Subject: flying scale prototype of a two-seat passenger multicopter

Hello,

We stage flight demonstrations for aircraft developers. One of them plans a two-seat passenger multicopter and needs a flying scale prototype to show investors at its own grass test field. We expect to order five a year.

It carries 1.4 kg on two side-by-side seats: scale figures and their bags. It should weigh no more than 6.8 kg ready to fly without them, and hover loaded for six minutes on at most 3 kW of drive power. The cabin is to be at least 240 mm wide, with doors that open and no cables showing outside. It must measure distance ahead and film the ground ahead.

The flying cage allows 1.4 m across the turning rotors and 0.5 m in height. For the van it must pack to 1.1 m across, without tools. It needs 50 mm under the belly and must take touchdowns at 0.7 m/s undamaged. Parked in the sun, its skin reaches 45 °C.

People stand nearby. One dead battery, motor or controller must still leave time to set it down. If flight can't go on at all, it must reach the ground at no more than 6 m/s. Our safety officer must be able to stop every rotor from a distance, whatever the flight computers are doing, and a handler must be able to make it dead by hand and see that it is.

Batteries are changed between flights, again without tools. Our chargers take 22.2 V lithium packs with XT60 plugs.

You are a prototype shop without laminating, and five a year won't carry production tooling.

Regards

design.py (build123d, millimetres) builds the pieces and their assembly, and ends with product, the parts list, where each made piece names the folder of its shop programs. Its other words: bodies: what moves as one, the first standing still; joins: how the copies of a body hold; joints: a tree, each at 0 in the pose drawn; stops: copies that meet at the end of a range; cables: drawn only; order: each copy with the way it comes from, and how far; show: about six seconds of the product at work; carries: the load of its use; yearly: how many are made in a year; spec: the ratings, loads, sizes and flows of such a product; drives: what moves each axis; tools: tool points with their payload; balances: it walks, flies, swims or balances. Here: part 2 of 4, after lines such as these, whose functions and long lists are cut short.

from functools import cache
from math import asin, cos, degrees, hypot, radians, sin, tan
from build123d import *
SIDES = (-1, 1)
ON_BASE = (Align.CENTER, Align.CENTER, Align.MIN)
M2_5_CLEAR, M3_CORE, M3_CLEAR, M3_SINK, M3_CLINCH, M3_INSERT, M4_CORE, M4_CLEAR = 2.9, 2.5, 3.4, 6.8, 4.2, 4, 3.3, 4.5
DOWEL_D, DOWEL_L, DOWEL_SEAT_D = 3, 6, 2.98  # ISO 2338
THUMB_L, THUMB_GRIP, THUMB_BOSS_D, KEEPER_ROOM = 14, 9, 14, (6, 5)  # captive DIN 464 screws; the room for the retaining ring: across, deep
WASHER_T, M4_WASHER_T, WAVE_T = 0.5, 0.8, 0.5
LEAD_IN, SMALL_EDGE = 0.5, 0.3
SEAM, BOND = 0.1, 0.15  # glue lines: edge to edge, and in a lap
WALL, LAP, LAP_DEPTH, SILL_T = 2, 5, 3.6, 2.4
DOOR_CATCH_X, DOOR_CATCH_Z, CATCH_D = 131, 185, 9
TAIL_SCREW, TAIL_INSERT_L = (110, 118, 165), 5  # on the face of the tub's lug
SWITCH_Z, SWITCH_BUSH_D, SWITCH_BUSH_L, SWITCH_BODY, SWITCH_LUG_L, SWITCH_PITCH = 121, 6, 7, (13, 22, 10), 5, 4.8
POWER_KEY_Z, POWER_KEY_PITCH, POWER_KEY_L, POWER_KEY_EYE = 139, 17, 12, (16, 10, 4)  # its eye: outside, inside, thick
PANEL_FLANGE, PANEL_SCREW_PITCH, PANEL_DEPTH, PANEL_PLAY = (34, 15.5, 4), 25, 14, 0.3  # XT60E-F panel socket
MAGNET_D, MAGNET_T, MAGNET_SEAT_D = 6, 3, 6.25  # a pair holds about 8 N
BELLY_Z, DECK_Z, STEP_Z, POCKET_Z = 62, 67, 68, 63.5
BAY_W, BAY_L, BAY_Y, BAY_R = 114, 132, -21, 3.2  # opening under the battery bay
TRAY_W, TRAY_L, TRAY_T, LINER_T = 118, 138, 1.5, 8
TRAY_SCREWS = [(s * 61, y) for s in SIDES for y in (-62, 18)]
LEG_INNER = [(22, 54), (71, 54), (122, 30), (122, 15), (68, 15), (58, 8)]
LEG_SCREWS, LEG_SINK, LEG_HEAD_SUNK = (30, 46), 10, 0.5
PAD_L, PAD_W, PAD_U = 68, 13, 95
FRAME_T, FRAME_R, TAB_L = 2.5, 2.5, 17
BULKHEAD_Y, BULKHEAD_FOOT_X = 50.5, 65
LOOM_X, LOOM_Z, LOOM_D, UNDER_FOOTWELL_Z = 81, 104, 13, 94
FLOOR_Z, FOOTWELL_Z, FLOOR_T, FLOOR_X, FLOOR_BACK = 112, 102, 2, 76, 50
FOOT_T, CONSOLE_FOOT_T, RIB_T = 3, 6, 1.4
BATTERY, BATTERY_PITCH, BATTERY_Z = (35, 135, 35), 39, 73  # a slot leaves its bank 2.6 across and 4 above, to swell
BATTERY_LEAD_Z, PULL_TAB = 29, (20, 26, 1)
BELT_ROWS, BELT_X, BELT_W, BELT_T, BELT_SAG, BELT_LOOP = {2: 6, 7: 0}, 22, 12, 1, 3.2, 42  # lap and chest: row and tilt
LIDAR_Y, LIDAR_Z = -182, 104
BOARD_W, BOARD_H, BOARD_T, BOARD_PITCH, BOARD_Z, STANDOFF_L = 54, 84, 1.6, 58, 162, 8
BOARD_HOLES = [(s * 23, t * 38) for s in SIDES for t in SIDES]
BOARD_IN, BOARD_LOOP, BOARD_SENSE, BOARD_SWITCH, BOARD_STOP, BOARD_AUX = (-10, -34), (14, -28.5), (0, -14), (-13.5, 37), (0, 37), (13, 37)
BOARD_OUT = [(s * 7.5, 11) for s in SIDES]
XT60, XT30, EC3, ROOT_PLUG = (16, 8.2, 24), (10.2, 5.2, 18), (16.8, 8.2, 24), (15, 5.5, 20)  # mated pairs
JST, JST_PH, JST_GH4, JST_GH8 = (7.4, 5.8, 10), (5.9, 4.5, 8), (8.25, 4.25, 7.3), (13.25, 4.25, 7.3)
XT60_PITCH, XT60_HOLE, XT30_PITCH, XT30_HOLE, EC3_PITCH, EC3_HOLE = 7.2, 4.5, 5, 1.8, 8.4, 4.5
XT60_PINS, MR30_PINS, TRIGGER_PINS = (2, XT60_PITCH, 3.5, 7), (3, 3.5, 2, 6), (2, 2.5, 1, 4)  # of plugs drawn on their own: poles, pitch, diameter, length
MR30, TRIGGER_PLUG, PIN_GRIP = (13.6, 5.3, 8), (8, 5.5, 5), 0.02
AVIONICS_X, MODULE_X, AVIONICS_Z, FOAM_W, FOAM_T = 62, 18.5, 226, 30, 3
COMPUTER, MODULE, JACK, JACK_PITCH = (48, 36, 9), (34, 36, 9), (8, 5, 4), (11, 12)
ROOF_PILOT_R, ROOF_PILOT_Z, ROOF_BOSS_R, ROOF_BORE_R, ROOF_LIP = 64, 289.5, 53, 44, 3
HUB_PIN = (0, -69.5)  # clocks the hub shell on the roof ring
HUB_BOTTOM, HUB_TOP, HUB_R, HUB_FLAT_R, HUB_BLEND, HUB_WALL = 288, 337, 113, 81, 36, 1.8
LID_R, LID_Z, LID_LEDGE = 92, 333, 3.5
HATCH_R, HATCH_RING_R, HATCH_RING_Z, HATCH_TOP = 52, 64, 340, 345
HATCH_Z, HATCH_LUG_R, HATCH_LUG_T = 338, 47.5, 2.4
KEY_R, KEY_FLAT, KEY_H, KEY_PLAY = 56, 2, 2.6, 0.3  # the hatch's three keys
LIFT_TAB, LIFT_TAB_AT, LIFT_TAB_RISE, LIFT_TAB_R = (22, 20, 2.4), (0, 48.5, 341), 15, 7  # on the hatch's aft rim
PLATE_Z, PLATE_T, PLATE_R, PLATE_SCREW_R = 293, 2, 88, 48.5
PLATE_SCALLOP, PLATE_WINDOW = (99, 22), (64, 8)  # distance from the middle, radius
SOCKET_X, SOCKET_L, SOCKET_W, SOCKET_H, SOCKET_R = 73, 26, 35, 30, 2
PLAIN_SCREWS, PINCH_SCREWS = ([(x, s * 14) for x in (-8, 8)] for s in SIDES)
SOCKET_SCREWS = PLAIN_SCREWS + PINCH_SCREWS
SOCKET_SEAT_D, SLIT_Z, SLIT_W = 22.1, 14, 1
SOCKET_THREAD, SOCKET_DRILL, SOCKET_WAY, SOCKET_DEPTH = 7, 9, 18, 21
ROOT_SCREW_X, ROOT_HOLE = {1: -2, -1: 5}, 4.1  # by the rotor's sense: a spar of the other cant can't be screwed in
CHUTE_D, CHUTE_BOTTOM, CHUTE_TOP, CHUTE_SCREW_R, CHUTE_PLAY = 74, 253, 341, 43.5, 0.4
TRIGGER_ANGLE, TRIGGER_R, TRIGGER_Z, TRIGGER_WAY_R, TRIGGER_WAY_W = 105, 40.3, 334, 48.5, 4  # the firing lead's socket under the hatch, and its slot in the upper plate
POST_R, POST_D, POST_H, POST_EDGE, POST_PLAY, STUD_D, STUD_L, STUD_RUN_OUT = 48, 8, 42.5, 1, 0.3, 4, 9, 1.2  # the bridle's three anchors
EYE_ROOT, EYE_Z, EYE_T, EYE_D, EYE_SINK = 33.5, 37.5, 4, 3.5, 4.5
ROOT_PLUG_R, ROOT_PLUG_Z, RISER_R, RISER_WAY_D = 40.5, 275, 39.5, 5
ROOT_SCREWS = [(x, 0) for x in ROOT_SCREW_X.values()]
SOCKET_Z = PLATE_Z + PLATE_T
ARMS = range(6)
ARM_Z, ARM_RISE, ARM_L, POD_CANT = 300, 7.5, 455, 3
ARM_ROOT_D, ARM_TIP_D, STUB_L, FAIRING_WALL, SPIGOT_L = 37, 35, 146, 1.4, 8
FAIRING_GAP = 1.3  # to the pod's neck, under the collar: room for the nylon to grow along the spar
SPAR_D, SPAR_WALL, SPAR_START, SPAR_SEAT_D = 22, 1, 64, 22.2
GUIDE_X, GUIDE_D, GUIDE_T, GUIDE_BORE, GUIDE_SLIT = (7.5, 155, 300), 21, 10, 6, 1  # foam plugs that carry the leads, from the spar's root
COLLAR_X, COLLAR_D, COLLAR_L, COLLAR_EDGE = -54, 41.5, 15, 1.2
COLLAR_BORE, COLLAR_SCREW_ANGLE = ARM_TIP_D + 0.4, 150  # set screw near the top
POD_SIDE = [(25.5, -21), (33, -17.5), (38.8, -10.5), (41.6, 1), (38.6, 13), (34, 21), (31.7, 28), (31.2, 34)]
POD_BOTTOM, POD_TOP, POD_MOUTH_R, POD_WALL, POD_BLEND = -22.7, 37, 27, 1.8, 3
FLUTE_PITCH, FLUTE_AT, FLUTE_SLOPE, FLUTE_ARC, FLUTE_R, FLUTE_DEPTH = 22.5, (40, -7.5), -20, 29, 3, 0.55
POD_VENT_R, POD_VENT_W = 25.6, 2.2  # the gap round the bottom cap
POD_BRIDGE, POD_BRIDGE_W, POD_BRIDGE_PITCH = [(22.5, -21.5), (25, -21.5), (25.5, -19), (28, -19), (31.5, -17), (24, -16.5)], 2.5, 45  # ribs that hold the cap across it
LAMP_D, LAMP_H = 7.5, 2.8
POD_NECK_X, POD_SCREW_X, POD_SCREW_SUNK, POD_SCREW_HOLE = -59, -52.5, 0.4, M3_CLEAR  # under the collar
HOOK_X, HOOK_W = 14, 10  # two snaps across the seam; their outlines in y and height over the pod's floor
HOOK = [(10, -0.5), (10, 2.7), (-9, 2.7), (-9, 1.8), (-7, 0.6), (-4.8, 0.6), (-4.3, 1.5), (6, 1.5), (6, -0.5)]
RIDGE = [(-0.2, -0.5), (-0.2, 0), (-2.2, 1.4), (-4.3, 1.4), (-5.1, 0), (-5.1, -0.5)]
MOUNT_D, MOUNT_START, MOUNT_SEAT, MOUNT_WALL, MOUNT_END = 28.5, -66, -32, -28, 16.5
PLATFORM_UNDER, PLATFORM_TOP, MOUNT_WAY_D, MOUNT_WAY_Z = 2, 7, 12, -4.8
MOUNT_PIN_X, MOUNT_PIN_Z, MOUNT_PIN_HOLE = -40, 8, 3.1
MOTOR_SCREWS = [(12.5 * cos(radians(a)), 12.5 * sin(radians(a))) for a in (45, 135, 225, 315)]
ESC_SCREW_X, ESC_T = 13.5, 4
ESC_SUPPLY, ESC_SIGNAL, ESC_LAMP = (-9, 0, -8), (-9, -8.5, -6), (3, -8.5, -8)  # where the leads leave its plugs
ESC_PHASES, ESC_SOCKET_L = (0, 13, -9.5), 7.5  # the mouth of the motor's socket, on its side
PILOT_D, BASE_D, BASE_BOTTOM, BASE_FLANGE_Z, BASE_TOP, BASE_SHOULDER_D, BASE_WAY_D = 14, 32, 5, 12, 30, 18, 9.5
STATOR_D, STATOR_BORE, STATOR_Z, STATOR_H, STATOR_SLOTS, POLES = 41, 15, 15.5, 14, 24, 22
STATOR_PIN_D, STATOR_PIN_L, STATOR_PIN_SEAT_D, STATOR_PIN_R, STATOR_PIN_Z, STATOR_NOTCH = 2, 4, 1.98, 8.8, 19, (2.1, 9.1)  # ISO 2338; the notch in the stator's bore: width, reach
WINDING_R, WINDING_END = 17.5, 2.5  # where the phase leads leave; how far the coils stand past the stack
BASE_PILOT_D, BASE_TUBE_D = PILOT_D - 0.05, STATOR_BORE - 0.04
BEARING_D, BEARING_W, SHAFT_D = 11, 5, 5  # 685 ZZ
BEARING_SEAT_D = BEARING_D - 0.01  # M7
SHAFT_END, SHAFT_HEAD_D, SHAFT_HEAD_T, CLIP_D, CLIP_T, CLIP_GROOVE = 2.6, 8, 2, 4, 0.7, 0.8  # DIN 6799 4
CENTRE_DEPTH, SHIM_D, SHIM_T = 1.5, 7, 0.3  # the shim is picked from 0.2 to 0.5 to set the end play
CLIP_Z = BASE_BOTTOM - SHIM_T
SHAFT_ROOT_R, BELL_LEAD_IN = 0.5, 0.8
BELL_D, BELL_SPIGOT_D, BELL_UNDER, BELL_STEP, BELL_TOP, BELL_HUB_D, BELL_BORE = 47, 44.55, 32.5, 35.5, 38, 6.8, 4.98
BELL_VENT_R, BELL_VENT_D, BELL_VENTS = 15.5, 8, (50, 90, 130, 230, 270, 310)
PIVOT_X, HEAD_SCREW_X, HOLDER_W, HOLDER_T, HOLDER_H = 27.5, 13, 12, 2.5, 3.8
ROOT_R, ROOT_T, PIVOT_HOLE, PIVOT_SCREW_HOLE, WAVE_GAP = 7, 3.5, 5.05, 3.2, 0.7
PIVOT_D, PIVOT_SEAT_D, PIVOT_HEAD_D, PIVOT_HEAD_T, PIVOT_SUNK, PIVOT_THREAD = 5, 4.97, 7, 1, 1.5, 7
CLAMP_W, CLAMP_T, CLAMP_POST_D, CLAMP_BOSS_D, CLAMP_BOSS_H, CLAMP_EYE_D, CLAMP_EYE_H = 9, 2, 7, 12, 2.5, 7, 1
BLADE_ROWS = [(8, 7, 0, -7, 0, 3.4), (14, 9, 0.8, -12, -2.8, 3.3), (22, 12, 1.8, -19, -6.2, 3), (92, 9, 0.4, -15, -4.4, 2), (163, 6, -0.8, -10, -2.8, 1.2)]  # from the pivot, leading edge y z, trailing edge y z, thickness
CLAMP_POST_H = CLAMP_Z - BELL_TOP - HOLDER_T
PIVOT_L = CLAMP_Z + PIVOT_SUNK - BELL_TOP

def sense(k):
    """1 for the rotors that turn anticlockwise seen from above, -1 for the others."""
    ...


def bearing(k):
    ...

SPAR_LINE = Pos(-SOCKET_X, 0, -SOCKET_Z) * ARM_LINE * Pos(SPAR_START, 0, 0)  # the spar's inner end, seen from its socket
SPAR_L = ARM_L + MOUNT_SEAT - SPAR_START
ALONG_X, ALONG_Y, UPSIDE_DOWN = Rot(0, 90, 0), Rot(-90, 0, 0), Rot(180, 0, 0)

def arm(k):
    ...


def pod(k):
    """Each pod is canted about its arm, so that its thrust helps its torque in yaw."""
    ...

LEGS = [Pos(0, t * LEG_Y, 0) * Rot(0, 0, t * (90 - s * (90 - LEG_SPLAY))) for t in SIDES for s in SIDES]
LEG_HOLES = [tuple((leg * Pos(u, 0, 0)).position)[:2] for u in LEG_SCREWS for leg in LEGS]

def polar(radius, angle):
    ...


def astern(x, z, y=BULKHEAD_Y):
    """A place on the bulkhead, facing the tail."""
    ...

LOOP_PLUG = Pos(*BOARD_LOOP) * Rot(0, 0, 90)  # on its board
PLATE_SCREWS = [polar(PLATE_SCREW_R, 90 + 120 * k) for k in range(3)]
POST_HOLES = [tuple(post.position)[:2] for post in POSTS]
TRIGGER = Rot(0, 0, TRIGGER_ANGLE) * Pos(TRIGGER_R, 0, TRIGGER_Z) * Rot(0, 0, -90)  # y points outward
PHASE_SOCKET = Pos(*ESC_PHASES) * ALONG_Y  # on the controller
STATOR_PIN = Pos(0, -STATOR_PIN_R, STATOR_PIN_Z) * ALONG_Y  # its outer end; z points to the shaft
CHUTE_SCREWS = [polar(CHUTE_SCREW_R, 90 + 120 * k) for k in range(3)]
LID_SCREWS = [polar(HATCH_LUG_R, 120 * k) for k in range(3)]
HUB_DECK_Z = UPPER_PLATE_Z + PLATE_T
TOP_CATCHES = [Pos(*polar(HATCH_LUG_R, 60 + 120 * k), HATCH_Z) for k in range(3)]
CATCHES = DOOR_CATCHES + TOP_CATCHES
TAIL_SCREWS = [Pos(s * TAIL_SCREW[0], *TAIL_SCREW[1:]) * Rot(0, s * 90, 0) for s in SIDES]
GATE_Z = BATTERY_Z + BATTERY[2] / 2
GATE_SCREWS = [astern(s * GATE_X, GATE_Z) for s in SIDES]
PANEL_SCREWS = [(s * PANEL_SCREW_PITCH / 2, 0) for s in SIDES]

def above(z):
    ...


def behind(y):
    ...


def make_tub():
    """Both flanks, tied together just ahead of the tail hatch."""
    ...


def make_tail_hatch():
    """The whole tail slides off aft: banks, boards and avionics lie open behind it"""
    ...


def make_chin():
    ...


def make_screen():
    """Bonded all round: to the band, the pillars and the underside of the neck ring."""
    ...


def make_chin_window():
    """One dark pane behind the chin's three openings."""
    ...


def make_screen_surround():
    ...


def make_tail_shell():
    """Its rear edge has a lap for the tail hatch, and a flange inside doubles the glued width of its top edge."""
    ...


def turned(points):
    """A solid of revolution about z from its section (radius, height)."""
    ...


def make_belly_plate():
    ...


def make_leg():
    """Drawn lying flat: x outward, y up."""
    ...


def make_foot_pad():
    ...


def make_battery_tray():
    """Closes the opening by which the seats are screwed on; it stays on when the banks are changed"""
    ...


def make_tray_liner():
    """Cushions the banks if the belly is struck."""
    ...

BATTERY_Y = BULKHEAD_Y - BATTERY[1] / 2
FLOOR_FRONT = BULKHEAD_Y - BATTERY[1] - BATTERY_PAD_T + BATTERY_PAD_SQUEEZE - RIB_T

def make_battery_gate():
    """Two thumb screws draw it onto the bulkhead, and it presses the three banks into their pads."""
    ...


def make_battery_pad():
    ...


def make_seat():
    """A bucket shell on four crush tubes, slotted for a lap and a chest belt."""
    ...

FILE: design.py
def make_bank_board():
    """Fuses, power key loop, solid-state contactors with their read-back, and avionics feed of one battery bank."""
    with BuildPart() as part:
        with BuildSketch():
            RectangleRounded(BOARD_W, BOARD_H, 3)
            with Locations(*BOARD_HOLES):
                Circle(1.6, mode=Mode.SUBTRACT)
            for places, pitch, hole in (([BOARD_IN], XT60_PITCH, XT60_HOLE), ([LOOP_PLUG], EC3_PITCH, EC3_HOLE), (BOARD_OUT, XT30_PITCH, XT30_HOLE)):
                with Locations(*places), GridLocations(pitch, 0, 2, 1):
                    Circle(hole / 2, mode=Mode.SUBTRACT)
        extrude(amount=BOARD_T)
    return part.part


def make_damping_pad():
    with BuildPart() as part:
        with BuildSketch():
            RectangleRounded(FOAM_W, FOAM_W, 3)
        extrude(amount=FOAM_T)
    return part.part


# ---------------------------------------------------------------- hub

@cache
def hub(depth):
    """The hub with its six blended arm roots, inside its skin by depth."""
    middle, half = (HUB_TOP + HUB_BOTTOM) / 2, (HUB_TOP - HUB_BOTTOM) / 2 - depth
    with BuildPart() as part:
        with BuildSketch(Plane.YZ):
            with BuildLine():
                rim = EllipticalCenterArc((HUB_FLAT_R, middle), HUB_R - HUB_FLAT_R - depth, half, start_angle=-90, arc_size=180)
                Polyline(rim @ 1, (0, middle + half), (0, middle - half), rim @ 0)
            make_face()
        revolve(axis=Axis.Z)
        with Locations(*(arm(k) * Pos(HUB_FLAT_R, 0, 0) * ALONG_X for k in ARMS)):
            Cylinder(ARM_ROOT_D / 2 - depth, STUB_L - HUB_FLAT_R + depth, align=ON_BASE)
        fillet(part.edges().filter_by(GeomType.BSPLINE), HUB_BLEND + depth)
    return part.part


def make_hub_shell():
    ledge = turned([(LID_R - LID_LEDGE - 1, LID_Z - HUB_WALL), (LID_R + 14, LID_Z - HUB_WALL), (LID_R + 14, HUB_TOP), (LID_R - LID_LEDGE - 1, HUB_TOP)])
    with BuildPart() as part:
        add(hub(0))
        add(hub(HUB_WALL) - ledge, mode=Mode.SUBTRACT)
        for radius, z in ((ROOF_PILOT_R + 0.3, HUB_BOTTOM - 1), (LID_R - LID_LEDGE, ARM_Z), (LID_R, LID_Z)):
            with Locations((0, 0, z)):
                Cylinder(radius, 60, align=ON_BASE, mode=Mode.SUBTRACT)
        with Locations((*HUB_PIN, HUB_BOTTOM)):
            Hole(DOWEL_D / 2 + BOND, DOWEL_L)
    return part.part


def make_hub_lid():
    """Closes the opening by which the hub plates go in"""
    with BuildPart() as part:
        with Locations((0, 0, LID_Z)):
            Cylinder(LID_R - 2 * SEAM, 10, align=ON_BASE)
            Cylinder(LID_R - 2 * LID_LEDGE, HUB_TOP - HUB_WALL - LID_Z, align=ON_BASE, mode=Mode.SUBTRACT)
            with PolarLocations(0, len(ARMS), 15):  # ribs
                Box(LID_R - LID_LEDGE, RIB_T, 3, align=(Align.MIN, Align.CENTER, Align.MIN))
            Hole(HATCH_R + 2.5, 10)
        add(hub(0), mode=Mode.INTERSECT)
    return part.part


def hatch_keys(play):
    """Three vees with 45 degree flanks: they lead the hatch's magnets onto the ring's, and at any other angle it stands proud."""
    half, bottom, top = KEY_FLAT / 2 + play, HATCH_Z - play, HATCH_Z + KEY_H
    with BuildPart() as part:
        with BuildSketch(*(Plane.YZ.rotated((0, 0, 120 * k)).offset(HATCH_R - 1.5) for k in range(3))):
            Polygon((-half, bottom), (half, bottom), (half + top - bottom, top), (bottom - top - half, top), align=None)
        extrude(amount=KEY_R + play - HATCH_R + 1.5)
    return part.part


def make_hatch_ring():
    """Three screws under the hatch hold it and the lid on the upper plate; three magnets hold the hatch"""
    bore, spigot = HATCH_R + 0.4, HATCH_R + 2.3
    with BuildPart() as part:
        add(turned([(bore, HUB_DECK_Z), (spigot, HUB_DECK_Z), (spigot, HUB_TOP), (HATCH_RING_R, HUB_TOP), (HATCH_RING_R, HUB_TOP + 1), (HATCH_RING_R - 3, HATCH_RING_Z), (bore, HATCH_RING_Z)]))
        for start, z, height in ((0, HUB_DECK_Z, HATCH_LUG_T), (60, HATCH_Z, -MAGNET_T - 2)):
            with BuildSketch(above(z)):
                with PolarLocations(HATCH_LUG_R, 3, start):
                    Circle(CATCH_D / 2)
                    Rectangle(bore + 0.8 - HATCH_LUG_R, CATCH_D, align=(Align.MIN, Align.CENTER))
            extrude(amount=height)
        with Locations(*((x, y, HUB_DECK_Z) for x, y in LID_SCREWS)):
            Hole(M3_CLEAR / 2, HATCH_LUG_T)
        with Locations(*TOP_CATCHES):
            Hole(MAGNET_SEAT_D / 2, MAGNET_T)
        add(hatch_keys(KEY_PLAY), mode=Mode.SUBTRACT)
    return part.part


def make_hatch():
    """The parachute throws it off; a fingertip under its tab tips it off the magnets with 10 N."""
    with BuildPart() as part:
        with BuildSketch(Plane.XZ):
            with BuildLine():
                Polyline((0, HATCH_TOP), (0, CHUTE_TOP + 2), (HATCH_R - 2, CHUTE_TOP + 0.5), (HATCH_R - 2, HATCH_Z + 1), (HATCH_R, HATCH_Z + 1), (HATCH_R, CHUTE_TOP))
                edge = RadiusArc((HATCH_R, CHUTE_TOP), (HATCH_R - 2.5, CHUTE_TOP + 2.5), -2.6)
                RadiusArc(edge @ 1, (0, HATCH_TOP), -820)
            make_face()
        revolve(axis=Axis.Z)
        with Locations(*TOP_CATCHES):
            Cylinder(CATCH_D / 2 - 0.2, MAGNET_T + 1.2, align=ON_BASE)
            Hole(MAGNET_SEAT_D / 2, MAGNET_T)
        add(hatch_keys(0))
        with BuildSketch(Pos(*LIFT_TAB_AT) * Rot(LIFT_TAB_RISE, 0, 0)) as tab:
            Rectangle(*LIFT_TAB[:2], align=(Align.CENTER, Align.MIN))
            fillet(tab.vertices().group_by(Axis.Y)[-1], LIFT_TAB_R)
        extrude(amount=LIFT_TAB[2])
    return part.part


def hub_plate(screws, screw_d, post_d):
    with BuildPart() as part:
        with BuildSketch():
            Circle(PLATE_R)
            Circle(CHUTE_D / 2 + CHUTE_PLAY, mode=Mode.SUBTRACT)
            for distance, radius in (PLATE_SCALLOP, PLATE_WINDOW):
                with PolarLocations(distance, len(ARMS), 30):
                    Circle(radius, mode=Mode.SUBTRACT)
            with PolarLocations(SOCKET_X, len(ARMS)), Locations(*SOCKET_SCREWS):
                Circle(M3_CLEAR / 2, mode=Mode.SUBTRACT)
            with Locations(*POST_HOLES):
                Circle(post_d / 2, mode=Mode.SUBTRACT)
            with Locations(*screws):
                Circle(screw_d / 2, mode=Mode.SUBTRACT)
        extrude(amount=PLATE_T)
    return part.part


def make_lower_hub_plate():
    """Its opening steadies the parachute's canister, and is notched for the arms' plugs, the satellite receivers' leads and the firing lead."""
    with BuildPart() as part:
        add(hub_plate(PLATE_SCREWS, M3_CLEAR, M4_CLEAR))
        with BuildSketch():
            with PolarLocations(ROOT_PLUG_R + ROOT_PLUG[1] / 2, len(ARMS)):
                Rectangle(2 * ROOT_PLUG[1], ROOT_PLUG[0] + 2 * BOND, align=(Align.MAX, Align.CENTER))
            with PolarLocations(RISER_R - RISER_WAY_D / 2, 2, 90):
                SlotCenterToCenter(RISER_WAY_D, RISER_WAY_D)
        extrude(amount=PLATE_T, mode=Mode.SUBTRACT)
    return part.part


def make_upper_hub_plate():
    """It steadies the bridle's posts sideways; the firing lead is laid in its slot before the canister goes in."""
    with BuildPart() as part:
        add(hub_plate(CHUTE_SCREWS + LID_SCREWS, M3_CLINCH, POST_D + POST_PLAY))
        with BuildSketch():
            with Locations(*(bearing(k) * Pos(SOCKET_X + ROOT_SCREW_X[sense(k)], 0) for k in ARMS)):
                Circle(M4_CLEAR / 2)
            SlotCenterPoint(polar(CHUTE_D / 2, TRIGGER_ANGLE), polar(TRIGGER_WAY_R, TRIGGER_ANGLE), TRIGGER_WAY_W)
        extrude(amount=PLATE_T, mode=Mode.SUBTRACT)
    return part.part


def make_bridle_post():
    """Screwed through the lower plate into the roof ring, so that the canopy pulls on the frame and not on its canister; each can bear the whole opening shock"""
    r, stud = POST_D / 2, STUD_D / 2
    with BuildPart() as part:
        with BuildSketch(Plane.XZ):
            Polygon((0, -STUD_L), (stud - LEAD_IN, -STUD_L), (stud, LEAD_IN - STUD_L), (stud, 0), (r, 0), (r, POST_H - POST_EDGE), (r - POST_EDGE, POST_H), (0, POST_H), align=None)
        revolve(axis=Axis.Z)
        with Locations(*((0, s * (EYE_T + r) / 2, EYE_ROOT) for s in SIDES)):
            Box(POST_D, r, POST_H, align=ON_BASE, mode=Mode.SUBTRACT)
        with Locations(*(Pos(0, s * EYE_T / 2, EYE_Z) * Rot(-s * 90, 0, 0) for s in SIDES)):
            CounterSinkHole(EYE_D / 2, EYE_SINK / 2, EYE_T, 90)
    return part.part


def make_arm_socket():
    """Holds a spar at the arms' rise between the two hub plates. Two screws draw its slit shut, and the tip of a short one clocks the spar by its top wall"""
    seat, mouth = SOCKET_SEAT_D / 2, SOCKET_DEPTH
    bore = turned([(0, -10), (SOCKET_WAY / 2, -10), (SOCKET_WAY / 2, 0), (seat, 0), (seat, mouth - LEAD_IN), (seat + LEAD_IN, mouth), (seat + LEAD_IN, 30), (0, 30)])
    thread = turned([(0, 0), (1.5, 0), (1.5, SOCKET_THREAD), (M3_CORE / 2, SOCKET_THREAD), (M3_CORE / 2, SOCKET_DRILL), (0, SOCKET_DRILL + 0.3 * M3_CORE)])
    with BuildPart() as part:
        with BuildSketch():
            RectangleRounded(SOCKET_L, SOCKET_W, SOCKET_R)
        extrude(amount=SOCKET_H)
        with Locations(SPAR_LINE * ALONG_X):
            add(bore, mode=Mode.SUBTRACT)
        with Locations(*PLAIN_SCREWS), Locations(Location(), Pos(0, 0, SOCKET_H) * UPSIDE_DOWN):
            add(thread, mode=Mode.SUBTRACT)
        with Locations(*((x, y, SLIT_Z) for x, y in PINCH_SCREWS)):  # tapped under the slit, clear above it
            Hole(1.5, SOCKET_H)
            Cylinder(M3_CLEAR / 2, SOCKET_H, align=ON_BASE, mode=Mode.SUBTRACT)
        with Locations(*((x, y, SOCKET_H) for x, y in ROOT_SCREWS)):
            Hole(2, SOCKET_H / 2)
        with Locations((0, 0, SLIT_Z)):
            Box(SOCKET_L, SOCKET_W, SLIT_W, align=(Align.CENTER, Align.MIN, Align.MIN), mode=Mode.SUBTRACT)
    return part.part


# ---------------------------------------------------------------- arm and pod

def spar_holes(turning):
    """Where the root screw, the pod's screws and the mount's pin pass the spar: place, diameter, depth."""
    x = ROOT_SCREW_X[turning]
    root = SPAR_LINE.inverse() * Pos(x, 0, ARM_Z + (SOCKET_X + x) * tan(radians(ARM_RISE)) - SOCKET_Z)
    tip = Pos(ARM_L - SPAR_START, 0, 0) * Rot(turning * POD_CANT, 0, 0)
    return [(place * Pos(0, 0, SPAR_D / 2 + 0.5), d, depth) for place, d, depth in (
        (root, ROOT_HOLE, SPAR_WALL + 4), (tip * Pos(POD_SCREW_X, 0, 0) * ALONG_Y, POD_SCREW_HOLE, SPAR_D + 3), (tip * Pos(MOUNT_PIN_X, 0, 0), MOUNT_PIN_HOLE, SPAR_WALL + 3))]


def spar(turning):
    """The cross holes set the pod's cant."""
    with BuildPart() as part:
        with BuildSketch(Plane.YZ):
            Circle(SPAR_D / 2)
            Circle(SPAR_D / 2 - SPAR_WALL, mode=Mode.SUBTRACT)
        extrude(amount=SPAR_L)
        for place, d, depth in spar_holes(turning):
            with Locations(place):
                Hole(d / 2, depth)
    return part.part


def make_spar_ccw():
    return spar(1)


def make_spar_cw():
    return spar(-1)


def make_lead_guide():
    """Slit to go round the arm's leads, and squeezed into the spar: it keeps them in the middle of the bore, and the first covers the root screw's tip"""
    with BuildPart() as part:
        with BuildSketch():
            Circle(GUIDE_D / 2)
            Circle(GUIDE_BORE / 2, mode=Mode.SUBTRACT)
            Rectangle(GUIDE_D, GUIDE_SLIT, align=(Align.MIN, Align.CENTER), mode=Mode.SUBTRACT)
        extrude(amount=GUIDE_T)
    return part.part


def make_arm_fairing():
    """The motor mount is a slip fit in its tip. Parted from the hub to fit the printer; the joint is filled and painted over"""
    length = ARM_L + POD_NECK_X - FAIRING_GAP - STUB_L - SEAM
    root, tip, seat = ARM_ROOT_D / 2, ARM_TIP_D / 2, MOUNT_D / 2 + BOND
    spigot = root - HUB_WALL - BOND
    return turned([(spigot - FAIRING_WALL, -SPIGOT_L), (spigot - LEAD_IN, -SPIGOT_L), (spigot, LEAD_IN - SPIGOT_L), (spigot, 0), (root, 0), (tip, length - COLLAR_L), (tip, length), (seat + LEAD_IN, length), (seat, length - LEAD_IN),
                   (seat, length - SPIGOT_L), (tip - FAIRING_WALL, length - COLLAR_L), (root - FAIRING_WALL, 4), (spigot - FAIRING_WALL, 2)])


COLLAR_SCREW = Rot(0, 0, COLLAR_SCREW_ANGLE) * Pos(ARM_TIP_D / 2 + 3, 0, 0) * ALONG_X
POD_SCREWS = [Pos(POD_SCREW_X, s * (ARM_TIP_D / 2 - POD_SCREW_SUNK), 0) * Rot(-s * 90, 0, 0) for s in SIDES]


def make_collar():
    """Bands the pod's halves and covers their screws; it slides along the arm towards the hub to free them."""
    with BuildPart() as part:
        Cylinder(COLLAR_D / 2, COLLAR_L)
        fillet(part.edges().filter_by(GeomType.CIRCLE), COLLAR_EDGE)
        Hole(COLLAR_BORE / 2, COLLAR_L)
        chamfer(part.edges(Select.LAST).filter_by(GeomType.CIRCLE), LEAD_IN)
        with Locations(COLLAR_SCREW):
            Hole(1.25, 4)
    return part.part

def pod_body(wall):
    """The pear shape, inside its skin by wall."""
    line = Edge.make_spline([Vector(r, z) for r, z in POD_SIDE])
    side = [(line @ (k / 12)) + (line % (k / 12)).rotate(Axis.Z, 90) * wall for k in range(13)]
    low, high = side[0], side[-1]
    with BuildPart() as part:
        with BuildSketch(Plane.YZ.rotated((0, 0, 180))):
            with BuildLine():
                Spline(side)
                if wall:
                    Polyline(high, (high.X - 1, POD_TOP - wall), (POD_MOUTH_R, POD_TOP - wall), (POD_MOUTH_R, POD_TOP + 1), (0, POD_TOP + 1), (0, POD_BOTTOM + wall), (low.X - 1, POD_BOTTOM + wall), low)
                else:
                    rim = RadiusArc(high, (high.X - 3.2, POD_TOP), -3.2)
                    Polyline(rim @ 1, (0, POD_TOP), (0, POD_BOTTOM), (low.X - 0.6, POD_BOTTOM), (low.X, POD_BOTTOM + 0.6), low)
            make_face()
        revolve(axis=Axis.Z)
    return part.part


@cache
def pod_half():
    """The rotor's wash enters round the bell, passes stator and controller, and leaves with any rain round the bottom cap."""
    outside, inside = pod_body(0), pod_body(POD_WALL)
    with BuildPart() as flute:
        with BuildSketch(Plane.XY.rotated((0, 28, 0))):
            with Locations((FLUTE_ARC, 0)):
                Circle(FLUTE_R)
        revolve(axis=Axis((0, 0, 0), (0, -1, 0)), revolution_arc=56)
    flute_place = Pos(FLUTE_AT[0], 0, FLUTE_AT[1]) * Rot(0, -FLUTE_SLOPE, 0) * Pos(FLUTE_R - FLUTE_DEPTH - FLUTE_ARC, 0, 0)
    with BuildPart() as part:
        add(outside)
        with Locations(Pos(POD_NECK_X, 0, 0) * ALONG_X * Rot(0, 0, -90)):
            Cylinder(ARM_TIP_D / 2, -POD_NECK_X - 15, align=ON_BASE)
        fillet([e for e in part.edges(Select.LAST) if e.geom_type == GeomType.BSPLINE and e.center().X < -20], POD_BLEND)
        with Locations(*(Rot(0, 0, k * FLUTE_PITCH) * flute_place for k in range(7))):
            add(flute.part, mode=Mode.SUBTRACT)
        add(inside, mode=Mode.SUBTRACT)
        with Locations(Pos(POD_NECK_X, 0, 0) * ALONG_X):
            Hole(MOUNT_D / 2 + 0.02, -POD_NECK_X)
        with Locations(POD_SCREWS[1] * Pos(0, 0, POD_SCREW_SUNK)):
            CounterSinkHole(M3_CLEAR / 2, M3_SINK / 2 + POD_SCREW_SUNK, 5, 90)
        with Locations((0, 0, POD_BOTTOM)):
            Hole(LAMP_D / 2 + 0.1, 4)
        with BuildSketch(above(POD_BOTTOM)):
            Circle(POD_VENT_R + POD_VENT_W)
            Circle(POD_VENT_R, mode=Mode.SUBTRACT)
        extrude(amount=6, mode=Mode.SUBTRACT)
        with BuildSketch(*(Plane.XZ.rotated((0, 0, (k + 0.5) * POD_BRIDGE_PITCH)) for k in range(4))):
            Polygon(*POD_BRIDGE, align=None)
        extrude(amount=POD_BRIDGE_W / 2, both=True)
        split(bisect_by=behind(SEAM / 2))
    return part.part


SNAPS = [Plane((s * HOOK_X, 0, POD_BOTTOM + POD_WALL), (0, 1, 0), (1, 0, 0)) for s in SIDES]


def make_pod_half_left():
    with BuildPart() as part:
        add(pod_half())
        with BuildSketch(*SNAPS):
            Polygon(*HOOK, align=None)
        extrude(amount=HOOK_W / 2, both=True)
    return part.part


def make_pod_half_right():
    with BuildPart() as part:
        add(mirror(pod_half(), Plane.XZ, mode=Mode.PRIVATE))
        with BuildSketch(*SNAPS):
            Polygon(*RIDGE, align=None)
        extrude(amount=HOOK_W / 2, both=True)
    return part.part


def make_motor_mount():
    """A sleeve for the spar's end, pinned to it before the bond sets, and a platform for motor and controller"""
    seat, outer = SPAR_SEAT_D / 2, MOUNT_D / 2
    blank = turned([(seat + LEAD_IN, MOUNT_START), (outer - LEAD_IN, MOUNT_START), (outer, MOUNT_START + LEAD_IN), (outer, MOUNT_END), (0, MOUNT_END), (0, MOUNT_SEAT), (seat, MOUNT_SEAT), (seat, MOUNT_START + LEAD_IN)])
    with BuildPart() as part:
        with Locations(ALONG_X):
            add(blank)
        with Locations((MOUNT_WALL, 0, PLATFORM_TOP)):
            Box(60, 40, 20, align=(Align.MIN, Align.CENTER, Align.MIN), mode=Mode.SUBTRACT)
        with Locations((MOUNT_WALL, 0, PLATFORM_UNDER)):
            Box(60, 40, 20, align=(Align.MIN, Align.CENTER, Align.MAX), mode=Mode.SUBTRACT)
        with Locations(Pos(MOUNT_WALL, 0, MOUNT_WAY_Z) * ALONG_X):
            Hole(MOUNT_WAY_D / 2, 6)
        with Locations(Pos(POD_SCREW_X, 0, 0) * ALONG_Y):
            Hole(1.5, MOUNT_D)
        with Locations((MOUNT_PIN_X, 0, outer)):
            Hole(DOWEL_SEAT_D / 2, outer - seat + 1)
        with Locations(Pos(0, 0, PLATFORM_UNDER) * UPSIDE_DOWN):
            Hole(PILOT_D / 2, 6)
            with Locations(*MOTOR_SCREWS):
                CounterSinkHole(M3_CLEAR / 2, M3_SINK / 2, 6, 90)
            with Locations(*((s * ESC_SCREW_X, 0) for s in SIDES)):
                Hole(1.5, 6)
    return part.part


def make_motor_base():
    """Carries the stator outside, clocked by a pin, and both bearings inside"""
    pilot, tube, seat, way, edge = BASE_PILOT_D / 2, BASE_TUBE_D / 2, BEARING_SEAT_D / 2, BASE_WAY_D / 2, SMALL_EDGE
    with BuildPart() as part:
        with BuildSketch(Plane.XZ):
            Polygon((seat + edge, BASE_BOTTOM), (pilot - edge, BASE_BOTTOM), (pilot, BASE_BOTTOM + edge), (pilot, PLATFORM_TOP), (BASE_D / 2, PLATFORM_TOP), (BASE_D / 2, BASE_FLANGE_Z), (BASE_SHOULDER_D / 2, BASE_FLANGE_Z),
                    (BASE_SHOULDER_D / 2, STATOR_Z), (tube, STATOR_Z), (tube, BASE_TOP - edge), (tube - edge, BASE_TOP), (seat + edge, BASE_TOP), (seat, BASE_TOP - edge), (seat, BASE_TOP - BEARING_W), (way, BASE_TOP - BEARING_W),
                    (way, BASE_BOTTOM + BEARING_W), (seat, BASE_BOTTOM + BEARING_W), (seat, BASE_BOTTOM + edge), align=None)
        revolve(axis=Axis.Z)
        with Locations(*((x, y, BASE_FLANGE_Z) for x, y in MOTOR_SCREWS)):
            Hole(1.5, 6)
        with Locations(STATOR_PIN):
            Cylinder(STATOR_PIN_SEAT_D / 2, STATOR_PIN_R, align=ON_BASE, mode=Mode.SUBTRACT)
    return part.part


def make_motor_shaft():
    """The bell lifts its head; clip and shim hand the thrust to the lower bearing's inner ring"""
    r, head, top, edge = SHAFT_D / 2, SHAFT_HEAD_D / 2, BELL_TOP + SHAFT_HEAD_T, SMALL_EDGE
    with BuildPart() as part:
        with BuildSketch(Plane.XZ):
            Polygon((0, SHAFT_END + CENTRE_DEPTH), (CENTRE_DEPTH * tan(radians(30)), SHAFT_END), (r - edge, SHAFT_END), (r, SHAFT_END + edge), (r, CLIP_Z - CLIP_GROOVE), (CLIP_D / 2, CLIP_Z - CLIP_GROOVE),
                    (CLIP_D / 2, CLIP_Z), (r, CLIP_Z), (r, BELL_TOP), (head, BELL_TOP), (head, top - edge), (head - edge, top), (0, top), align=None)
            fillet(vertices().sort_by_distance((r, BELL_TOP, 0))[0], SHAFT_ROOT_R)
        revolve(axis=Axis.Z)
    return part.part


def make_motor_bell():
    """Its vents let cooling air down through the stator"""
    bore, spigot, edge = BELL_BORE / 2, BELL_SPIGOT_D / 2, SMALL_EDGE
    with BuildPart() as part:
        with BuildSketch(Plane.XZ):
            Polygon((bore, BASE_TOP), (BELL_HUB_D / 2, BASE_TOP), (BELL_HUB_D / 2, BELL_UNDER), (spigot - edge, BELL_UNDER), (spigot, BELL_UNDER + edge), (spigot, BELL_STEP), (BELL_D / 2, BELL_STEP), (BELL_D / 2, BELL_TOP - edge),
                    (BELL_D / 2 - edge, BELL_TOP), (bore + BELL_LEAD_IN, BELL_TOP), (bore, BELL_TOP - BELL_LEAD_IN), align=None)
        revolve(axis=Axis.Z)
        with Locations(above(BELL_TOP)):
            with Locations(*(polar(BELL_VENT_R, a) for a in BELL_VENTS)):
                Hole(BELL_VENT_D / 2, 6)
            with Locations(*((s * HEAD_SCREW_X, 0) for s in SIDES)):
                Hole(1.5, 6)
    return part.part


# ---------------------------------------------------------------- rotor head

PIVOTS, HEAD_SCREWS = [(s * PIVOT_X, 0) for s in SIDES], [(s * HEAD_SCREW_X, 0) for s in SIDES]
HOLDER_BORE, PIVOT_RECESS_D = SHAFT_HEAD_D + 0.03, PIVOT_HEAD_D + 1


def make_blade_holder():
    with BuildPart() as part:
        with BuildSketch():
            SlotCenterToCenter(2 * PIVOT_X, HOLDER_W)
        extrude(amount=HOLDER_T)
        with Locations(*PIVOTS):
            Cylinder(HOLDER_W / 2, HOLDER_H, align=ON_BASE)
            Hole(PIVOT_SEAT_D / 2, HOLDER_H)
            Hole(PIVOT_RECESS_D / 2, PIVOT_HEAD_T)
        with Locations(*HEAD_SCREWS):
            Hole(M3_CLEAR / 2, HOLDER_H)
        Hole(HOLDER_BORE / 2, HOLDER_H)
    return part.part


def make_pivot_pin():
    """Pressed up through the holder and screwed tight into the clamp's seat: the blade turns on its plain shank, in double shear"""
    r, head, edge, thread_end = PIVOT_D / 2, PIVOT_HEAD_D / 2, SMALL_EDGE, PIVOT_L - PIVOT_THREAD
    with BuildPart() as part:
        with BuildSketch(Plane.XZ):
            Polygon((M3_CORE / 2, 0), (head, 0), (head, PIVOT_HEAD_T), (r, PIVOT_HEAD_T), (r, PIVOT_L - edge), (r - edge, PIVOT_L), (1.5, PIVOT_L), (1.5, thread_end), (M3_CORE / 2, thread_end), align=None)
        revolve(axis=Axis.Z)
    return part.part


@cache
def make_blade_clamp():
    with BuildPart() as part:
        with BuildSketch():
            SlotCenterToCenter(2 * PIVOT_X, CLAMP_W)
            Circle(CLAMP_BOSS_D / 2)
            fillet([v for v in vertices() if abs(v.X) < CLAMP_BOSS_D], 3.5)
        extrude(amount=CLAMP_T)
        Cylinder(CLAMP_BOSS_D / 2, CLAMP_T + CLAMP_BOSS_H, align=ON_BASE)
        Hole(CLAMP_BOSS_D / 4, 10)
        with Locations(*PIVOTS):
            Cylinder(CLAMP_EYE_D / 2, CLAMP_T + CLAMP_EYE_H, align=ON_BASE)
            Hole(PIVOT_SCREW_HOLE / 2, 10)
            Hole(PIVOT_HOLE / 2, PIVOT_SUNK)
        with Locations(*((x, y, -CLAMP_POST_H) for x, y in HEAD_SCREWS)):
            Cylinder(CLAMP_POST_D / 2, CLAMP_POST_H, align=ON_BASE)
        with Locations(*((x, y, CLAMP_T) for x, y in HEAD_SCREWS)):
            CounterSinkHole(M3_CLEAR / 2, M3_SINK / 2, 10, 90)
    return part.part


def aerofoil(x, nose_y, nose_z, tail_y, tail_z, thickness):
    nose, chord = Vector(x, nose_y, nose_z), Vector(0, tail_y - nose_y, tail_z - nose_z)
    up = Vector(0, chord.Z, -chord.Y).normalized() * thickness
    sides = [[nose + chord * t + up * h for t, h in row] for row in (((0, 0), (0.08, 0.3), (0.32, 0.5), (0.7, 0.36), (1, 0.06)), ((0, 0), (0.08, -0.28), (0.32, -0.46), (0.7, -0.26), (1, -0.06)))]
    return Face(Wire([*(Edge.make_spline(side, parameters=[0, 0.12, 0.35, 0.7, 1]) for side in sides), Edge.make_line(sides[0][-1], sides[1][-1])]))


@cache
def make_blade_ccw():
    """15 x 5.2 inch folding blade with a moulded-in bush for a 5 mm pivot."""
    with BuildPart() as part:
        loft([aerofoil(*row) for row in BLADE_ROWS], ruled=True)
        with BuildSketch():
            Circle(ROOT_R)
            with Locations((BLADE_ROWS[0][0] / 2 + 0.5, 0)):
                Rectangle(BLADE_ROWS[0][0] + 1, 2 * ROOT_R)
            Circle(PIVOT_HOLE / 2, mode=Mode.SUBTRACT)
        extrude(amount=ROOT_T / 2, both=True)
    return part.part


def make_blade_cw():
    with BuildPart() as part:
        add(mirror(make_blade_ccw(), Plane.XZ, mode=Mode.PRIVATE))
    return part.part


# ---------------------------------------------------------------- bought units

def contacts(pins, grown=0):
    """A plug's row of pins, or the holes for them, from z = 0 down."""
    poles, pitch, d, length = pins
    with BuildPart() as part:
        with BuildSketch():
            with GridLocations(pitch, 0, poles, 1):
                Circle((d + grown) / 2)
        extrude(amount=-length)
    return part.part


def make_stator():
    """The notch in its bore lies opposite its three leads."""
    with BuildPart() as part:
        with BuildSketch(above(STATOR_Z)):
            Circle(STATOR_D / 2)
            Circle(STATOR_BORE / 2, mode=Mode.SUBTRACT)
            Rectangle(*STATOR_NOTCH, align=(Align.CENTER, Align.MAX), mode=Mode.SUBTRACT)
            with PolarLocations(STATOR_D / 2, STATOR_SLOTS, 180 / STATOR_SLOTS):
                Rectangle(4, 1.2, mode=Mode.SUBTRACT)
        extrude(amount=STATOR_H)
        with BuildSketch(above(STATOR_Z - WINDING_END)):
            with PolarLocations(15.4, STATOR_SLOTS):
                Rectangle(7.6, 2.8)
        extrude(amount=STATOR_H + 2 * WINDING_END)
    return part.part


def make_magnet_ring():
    iron = BELL_SPIGOT_D / 2 + 0.025
    with BuildPart() as part:
        with BuildSketch(above(STATOR_Z - 1)):
            Circle(BELL_D / 2)
            Circle(iron, mode=Mode.SUBTRACT)
        extrude(amount=BELL_STEP - STATOR_Z + 1)
        with BuildSketch(above(STATOR_Z)):
            with PolarLocations(STATOR_D / 2 + 0.3, POLES):
                Rectangle(1.8, 4.8, align=(Align.MIN, Align.CENTER))
        extrude(amount=STATOR_H)
    return part.part


def make_controller():
    """Its heat spreader lies against the mount, at z = 0; the sockets for supply, signal and lamp are drawn with their plugs."""
    with BuildPart() as part:
        with Locations((2.5, 0, -ESC_T)):
            Box(39, 22, ESC_T, align=ON_BASE)
        for (x, y, z), length, width in ((ESC_SUPPLY, XT30[2] - 2, XT30[0]), (ESC_SIGNAL, 6, 4)):
            with Locations((x, y, -ESC_T)):
                Box(length, width, 2.5 - ESC_T - z, align=(Align.MIN, Align.CENTER, Align.MAX))
        with Locations(ESC_LAMP):
            Box(4, 4, -ESC_T - ESC_LAMP[2], align=ON_BASE)
        with Locations((*ESC_PHASES[:2], -ESC_T)):
            Box(MR30[0], ESC_SOCKET_L, MR30[1] / 2 - ESC_T - ESC_PHASES[2], align=(Align.CENTER, Align.MAX, Align.MAX))
        with Locations(PHASE_SOCKET):
            add(contacts(MR30_PINS), mode=Mode.SUBTRACT)
        with Locations(Pos(19.5, 0, 2.5) * ALONG_Y):  # link capacitor
            Cylinder(2.7, 15)
        with Locations(*((s * ESC_SCREW_X, 0) for s in SIDES)):
            Hole(1.6, ESC_T)
    return part.part


def make_lamp():
    with BuildPart() as part:
        with Locations((0, 0, -LAMP_H)):
            Cylinder(LAMP_D / 2, LAMP_H + POD_WALL, align=ON_BASE)
        fillet(part.edges().sort_by(Axis.Z)[0], LAMP_H)
        with Locations((0, 0, POD_WALL)):
            Cylinder(6, 2, align=ON_BASE)
    return part.part


def block(width, length, height, radius=1):
    with BuildPart() as part:
        with BuildSketch():
            RectangleRounded(width, length, radius)
        extrude(amount=height)
    return part.part


def make_battery():
    """Its rear end has the leads, a balance socket for the charger, and a pull tab."""
    with BuildPart() as part:
        Box(*BATTERY, align=ON_BASE)
        fillet(part.edges().filter_by(Axis.Y), 3)
        with Locations((0, BATTERY[1] / 2, 1)):
            Box(*PULL_TAB, align=(Align.CENTER, Align.MIN, Align.MIN))
        with Locations((0, BATTERY[1] / 2, 7)):
            Box(20, 10, 5, mode=Mode.SUBTRACT)
    return part.part


def make_belt():
    with BuildPart() as part:
        with BuildSketch():
            for grown, mode in ((BELT_T, Mode.ADD), (0, Mode.SUBTRACT)):
                x = BELT_X - BELT_T / 2 + grown
                with BuildLine():
                    back = ThreePointArc((-x, grown - BELT_SAG), (0, grown), (x, grown - BELT_SAG))
                    front = ThreePointArc((-x, BELT_X - BELT_LOOP), (0, BELT_X - BELT_LOOP - x), (x, BELT_X - BELT_LOOP))
                    Line(back @ 0, front @ 0)
                    Line(back @ 1, front @ 1)
                make_face(mode=mode)
        extrude(amount=BELT_W / 2, both=True)
    return part.part


def jack(column, row):
    """The top of a socket on an avionics unit, counted from the unit's middle."""
    return column * JACK_PITCH[0], row * JACK_PITCH[1], COMPUTER[2] + JACK[2]


def jacks(spots):
    with BuildPart() as part:
        with Locations(*(jack(*spot) for spot in spots)):
            Box(*JACK, align=(Align.CENTER, Align.CENTER, Align.MAX))
    return part.part


def make_flight_computer():
    """Twelve keyed, latching sockets, drawn with their plugs: one for each lead."""
    with BuildPart() as part:
        add(block(*COMPUTER, 3))
        add(jacks([(column - 1.5, row) for column in range(4) for row in (-1, 0, 1)]))
    return part.part


def make_stop_receiver():
    """Seven sockets, and a quarter-wave whip that stands on the bulkhead as its ground plane."""
    with BuildPart() as part:
        add(block(*MODULE, 2))
        add(jacks([(-1, -1), (0, -1), (1, -1), (-1, 0), (-1, 1), (0, 1), (1, 1)]))
        with Locations(jack(1, 0)[:2]):
            Cylinder(3, 20, align=ON_BASE)
            Cylinder(1.2, 86, align=ON_BASE)
    return part.part


def make_radio_antenna():
    with BuildPart() as part:
        add(block(16, 16, 4, 3))
        Cylinder(2.5, 50, align=ON_BASE)
        fillet(part.edges().sort_by(Axis.Z)[-1], 2)
    return part.part


def make_capacitor():
    """Three cells on their charger's board; one socket in, one out to each computer."""
    with BuildPart() as part:
        add(block(*MODULE[:2], 4, 2))
        with Locations(*(Pos(jack(column, 0)[0], 5, 9) * ALONG_Y for column in (-1, 0, 1))):
            Cylinder(5.2, 24)
        with Locations((0, jack(0, -1)[1], 0)):
            Box(MODULE[0] - 2, 7, MODULE[2], align=ON_BASE)
        add(jacks([(column, -1) for column in (-1, 0, 1)]))
    return part.part


def make_parachute():
    """Its ears hold only the canister; the bridle's three legs leave under its lid. The trigger's socket faces up, beside the lid."""
    with BuildPart() as part:
        with Locations((0, 0, CHUTE_BOTTOM)):
            Cylinder(CHUTE_D / 2, CHUTE_TOP - CHUTE_BOTTOM, align=ON_BASE)
        chamfer(part.edges().filter_by(GeomType.CIRCLE), 1)
        with Locations((0, 0, HUB_DECK_Z)):
            Cylinder(CHUTE_SCREW_R - 2.5, 2, align=ON_BASE)
            with Locations(*CHUTE_SCREWS):
                Cylinder(4.5, 2, align=ON_BASE)
                Hole(M3_CLEAR / 2, 2)
        with Locations(TRIGGER * Pos(0, TRIGGER_PLUG[1] / 2)):
            Box(TRIGGER_PLUG[0], TRIGGER_PLUG[1] + 2, TRIGGER_Z - HUB_DECK_Z, align=(Align.CENTER, Align.MAX, Align.MAX))
        with Locations(TRIGGER):
            add(contacts(TRIGGER_PINS), mode=Mode.SUBTRACT)
    return part.part


def make_lidar():
    with BuildPart() as part:
        add(block(35, 19, 9, 3))
        with Locations((-8, 0, 9), (8, 0, 9)):
            Cylinder(6, 3.5, align=ON_BASE)
    return part.part


def make_camera():
    with BuildPart() as part:
        add(block(14, 14, 4))
        Cylinder(4, 10, align=ON_BASE)
    return part.part


def make_stick():
    with BuildPart() as part:
        add(block(16, 16, 12, 2))
        Cylinder(2, 28, align=ON_BASE)
        with Locations((0, 0, 32)):
            Cylinder(4, 18)
        fillet(part.edges().sort_by(Axis.Z)[-1], 3)
    return part.part


def make_arming_switch():
    """Its lever is pulled before it moves, and ends under the skin."""
    with BuildPart() as part:
        with Locations((0, 0, -WALL - SWITCH_BODY[2])):
            Box(*SWITCH_BODY, align=ON_BASE)
            with GridLocations(0, SWITCH_PITCH, 1, 4):
                Box(10, 0.8, SWITCH_LUG_L, align=(Align.CENTER, Align.CENTER, Align.MAX))
        with Locations((0, 0, -WALL)):
            Cylinder(SWITCH_BUSH_D / 2, SWITCH_BUSH_L, align=ON_BASE)
        Cylinder(2.2, 14, align=ON_BASE)
    return part.part


def plug_pair(width, depth, height):
    """A socket with its plug; two bevelled corners key them."""
    with BuildPart() as part:
        Box(width, depth, height, align=ON_BASE)
        chamfer(part.edges().filter_by(Axis.Z).group_by(Axis.X)[0], depth / 4)
    return part.part


def loose_plug(size, pins):
    with BuildPart() as part:
        add(plug_pair(*size))
        add(contacts(pins, PIN_GRIP))
    return part.part


def make_power_socket():
    """Screwed behind the well's floor, with its face flush in it."""
    with BuildPart() as part:
        with Locations((0, 0, -WALL - PANEL_DEPTH)):
            add(plug_pair(*XT60[:2], WALL + PANEL_DEPTH))
        with Locations((0, 0, -WALL - PANEL_FLANGE[2])):
            add(block(*PANEL_FLANGE, 3))
        add(contacts(XT60_PINS), mode=Mode.SUBTRACT)
        with Locations(*PANEL_SCREWS):
            Hole(1.25, PANEL_DEPTH)
    return part.part


def make_power_key():
    """It bridges its socket's two poles, and is pulled out by its eye."""
    outside, inside, thickness = POWER_KEY_EYE
    with BuildPart() as part:
        add(loose_plug((*XT60[:2], POWER_KEY_L), XT60_PINS))
        with BuildSketch(Plane.XZ):
            with Locations((0, POWER_KEY_L + inside / 2 + 1)):
                Circle(outside / 2)
                Circle(inside / 2, mode=Mode.SUBTRACT)
        extrude(amount=thickness / 2, both=True)
    return part.part


# ---------------------------------------------------------------- standard parts

def screw(d, length, sunk=False):
    """ISO 7380 button head, or ISO 10642 countersunk."""
    head = [(d / 2, -0.62 * d), (1.12 * d, 0)] if sunk else [(d / 2, 0), (0.95 * d, 0), (0.95 * d, 0.1 * d), (0.75 * d, 0.36 * d), (0.42 * d, 0.55 * d)]
    with BuildPart() as part:
        add(turned([(0, -length), (0.4 * d, -length), (d / 2, 0.1 * d - length), *head, (0, head[-1][1])]))
        with BuildSketch(above(head[-1][1])):
            RegularPolygon(0.32 * d, 6, major_radius=False)
        extrude(amount=-0.35 * d, mode=Mode.SUBTRACT)
    return part.part


def ring(bore, outside, height):
    return turned([(bore / 2, 0), (outside / 2, 0), (outside / 2, height), (bore / 2, height)])


def pin(d, length):
    edge = d / 10
    return turned([(0, 0), (d / 2 - edge, 0), (d / 2, edge), (d / 2, length - edge), (d / 2 - edge, length), (0, length)])


def make_tapping_screw():
    return turned([(0, -9.5), (0.3, -9.5), (1.45, -7.2), (1.45, 0), (2.75, 0), (2.75, 1.4), (1.8, 2.4), (0, 2.4)])


def nut(d, flats, height):
    with BuildPart() as part:
        with BuildSketch():
            RegularPolygon(flats / 2, 6, major_radius=False)
            Circle(d / 2, mode=Mode.SUBTRACT)
        extrude(amount=height)
    return part.part


def make_lock_nut():
    with BuildPart() as part:
        add(nut(4, 7, 3.2))
        add(ring(4, 6.6, 5))
    return part.part


def make_thumb_screw():
    return turned([(0, -THUMB_L), (1.2, -THUMB_L), (1.5, 0.3 - THUMB_L), (1.5, 0), (3, 0), (3, 5), (6, 5), (6, 7.5), (0, 7.5)])


def make_set_screw():
    with BuildPart() as part:
        add(turned([(0, -3), (0.95, -3), (1.25, -2.7), (1.25, 0), (0, 0)]))
        with BuildSketch():
            RegularPolygon(0.65, 6, major_radius=False)
        extrude(amount=-1.2, mode=Mode.SUBTRACT)
    return part.part


def make_lead_bush():
    """Slit, so that it goes round the leads after their plugs have passed the mount."""
    seat, wall = MOUNT_WAY_D / 2 + 0.1, MOUNT_WALL - MOUNT_SEAT
    with BuildPart() as part:
        add(turned([(seat - 1.1, -wall), (seat, -wall), (seat, 0), (seat + 0.6, 0), (seat + 0.6, 1), (seat - 1.1, 1)]))
        Box(2 * seat, 0.2, 3 * wall, align=(Align.MIN, Align.CENTER, Align.CENTER), mode=Mode.SUBTRACT)
    return part.part


def make_grommet():
    neck, lip = LOOM_D / 2, 1.5
    return turned([(neck - lip, lip), (neck + 1, lip), (neck + 1, 0), (neck, 0), (neck, -FRAME_T), (neck + 1, -FRAME_T), (neck + 1, -FRAME_T - lip), (neck - lip, -FRAME_T - lip)])


def make_clip():
    with BuildPart() as part:
        with BuildSketch():
            Circle(4.5)
            Circle(CLIP_D / 2, mode=Mode.SUBTRACT)
            Polygon((0, -1.6), (5, -2.2), (5, 2.2), (0, 1.6), align=None, mode=Mode.SUBTRACT)
        extrude(amount=CLIP_T)
    return part.part


def at(place, points, z=0):
    return [place * Pos(x, y, z) for x, y in points]


def each(place, points, z=0):
    """The same pattern on all six arms."""
    return [spot for k in ARMS for spot in at(place(k), points, z)]


WORLD = Location()
BLADES = [(k, j) for k in ARMS for j in (0, 1)]
CCW, CW, NOSE_ARMS = (0, 2, 4), (1, 3, 5), (0, 5)
ANTENNAS = [Pos(0, s * PLATE_WINDOW[0], HUB_DECK_Z) for s in SIDES]
LIDAR = Pos(0, LIDAR_Y, LIDAR_Z) * Rot(90, 0, 0)
COMPUTERS = [astern(s * AVIONICS_X, AVIONICS_Z, BULKHEAD_Y + FOAM_T) for s in SIDES]
RESERVE, RECEIVER = (astern(s * MODULE_X, AVIONICS_Z, BULKHEAD_Y + FOAM_T) for s in SIDES)
AVIONICS_PADS = [astern(x, AVIONICS_Z) for x in (-AVIONICS_X, -MODULE_X, MODULE_X, AVIONICS_X)]
BATTERY_PADS = [astern(i * BATTERY_PITCH, GATE_Z, FLOOR_FRONT + RIB_T) for i in (-1, 0, 1)]
ROOT_PLUGS = [bearing(k) * Pos(ROOT_PLUG_R, 0, ROOT_PLUG_Z) * Rot(0, 0, 90) for k in ARMS]
FOOTWELL = Pos(0, 0, FOOTWELL_Z + FLOOR_T)
CONTROLLERS = [pod(k) * Pos(0, 0, PLATFORM_UNDER) for k in ARMS]

if __name__ == "__main__":
    leg, foot_pad, seat, board, damping_pad = make_leg(), make_foot_pad(), make_seat(), make_bank_board(), make_damping_pad()
    arm_socket, spar_ccw, spar_cw, fairing, collar = make_arm_socket(), make_spar_ccw(), make_spar_cw(), make_arm_fairing(), make_collar()
    pod_left, pod_right, mount, base, shaft, bell = make_pod_half_left(), make_pod_half_right(), make_motor_mount(), make_motor_base(), make_motor_shaft(), make_motor_bell()
    holder, clamp, blade_ccw, blade_cw = make_blade_holder(), make_blade_clamp(), make_blade_ccw(), make_blade_cw()
    stator, magnet_ring, controller, lamp, clip = make_stator(), make_magnet_ring(), make_controller(), make_lamp(), make_clip()
    battery, computer, camera, antenna = make_battery(), make_flight_computer(), make_camera(), block(18, 18, 5)
    xt60, xt30, ec3, jst, jst_ph, jst_gh4, jst_gh8, root_plug = (plug_pair(*size) for size in (XT60, XT30, EC3, JST, JST_PH, JST_GH4, JST_GH8, ROOT_PLUG))
    power_socket, power_key, phase_plug, grommet, lead_guide, bridle_post = make_power_socket(), make_power_key(), loose_plug(MR30, MR30_PINS), make_grommet(), make_lead_guide(), make_bridle_post()
    pivot_pin, battery_pad, belt, radio_antenna, thumb_screw = make_pivot_pin(), make_battery_pad(), make_belt(), make_radio_antenna(), make_thumb_screw()
    blade_washer, blade_spring, long_insert = ring(PIVOT_D + 0.2, 10, WASHER_T), ring(5.3, 10, WAVE_GAP), ring(3, M3_INSERT, -TAIL_INSERT_L)
    m2_5x6, m3x6, m3x8, m3x10, m3x25, m4x8, m4x25 = screw(2.5, 6), screw(3, 6), screw(3, 8), screw(3, 10), screw(3, 25), screw(4, 8), screw(4, 25)
    sunk_m3x8, sunk_m3x10, sunk_m3x16, sunk_m4x12 = screw(3, 8, True), screw(3, 10, True), screw(3, 16, True), screw(4, 12, True)
    tapping, set_screw, lock_nut, insert, lead_bush = make_tapping_screw(), make_set_screw(), make_lock_nut(), ring(3, M3_INSERT, -4), make_lead_bush()
    m4_washer, wave_washer, shim = ring(4.3, 9, M4_WASHER_T), ring(4.3, 9, WAVE_T), ring(SHAFT_D + 0.05, SHIM_D, SHIM_T)

    washer, standoff, magnet = ring(3.2, 7, WASHER_T), ring(3, M3_CLINCH, STANDOFF_L), turned([(0, 0), (MAGNET_D / 2, 0), (MAGNET_D / 2, MAGNET_T), (0, MAGNET_T)])
    clinch_nut = turned([(1.5, -0.9), (M3_CLINCH / 2, -0.9), (M3_CLINCH / 2, 0), (3.15, 0), (3.15, 1.5), (1.5, 1.5)])
    inner_ring, outer_ring, dowel, stator_pin = ring(SHAFT_D, 6.9, BEARING_W), ring(7.1, BEARING_D, BEARING_W), pin(DOWEL_D, DOWEL_L), pin(STATOR_PIN_D, STATOR_PIN_L)
    bearings = [pod(k) * Pos(0, 0, z) for k in ARMS for z in (BASE_BOTTOM, BASE_TOP - BEARING_W)]
    assembly = Compound(children=[
        Location() * make_belly_plate(),  # Belly plate-1
        *[place * Rot(90, 0, 0) * leg for place in LEGS],  # Leg
        *[place * Pos(PAD_U, 0, 0) * foot_pad for place in LEGS],  # Foot pad
        *[place * UPSIDE_DOWN * sunk_m4x12 for place in at(WORLD, LEG_HOLES, LEG_INNER[0][1] + LEG_HEAD_SUNK)],  # Leg screw
        Pos(0, 0, BELLY_Z - TRAY_T) * make_battery_tray(),  # Battery tray-1
        Pos(0, BAY_Y, BELLY_Z) * make_tray_liner(),  # Tray liner-1
        *[place * UPSIDE_DOWN * m3x6 for place in at(WORLD, TRAY_SCREWS, BELLY_Z - TRAY_T)],  # Tray screw
        *[Pos(i * BATTERY_PITCH, BATTERY_Y, BATTERY_Z) * battery for i in (-1, 0, 1)],  # Battery bank
        *[place * battery_pad for place in BATTERY_PADS],  # Battery pad
        astern(0, GATE_Z) * make_battery_gate(),  # Battery gate-1
        *[place * Pos(0, 0, THUMB_GRIP) * thumb_screw for place in GATE_SCREWS],  # Gate screw
        *[place * Pos(0, 0, -FRAME_T) * UPSIDE_DOWN * clinch_nut for place in GATE_SCREWS],  # Gate nut
        Location() * make_tub(),  # Tub-1
        Location() * make_tail_hatch(),  # Tail hatch-1
        *[place * long_insert for place in TAIL_SCREWS],  # Tail insert
        *[place * Pos(0, 0, THUMB_GRIP) * thumb_screw for place in TAIL_SCREWS],  # Tail screw
        *[place * UPSIDE_DOWN * magnet for place in CATCHES],  # Fixed magnet
        *[place * magnet for place in CATCHES],  # Cover magnet
        Location() * make_chin(),  # Chin-1
        Location() * make_chin_window(),  # Chin window-1
        Location() * make_screen(),  # Screen-1
        Location() * make_screen_surround(),  # Screen surround-1
        Location() * make_tail_shell(),  # Tail shell-1
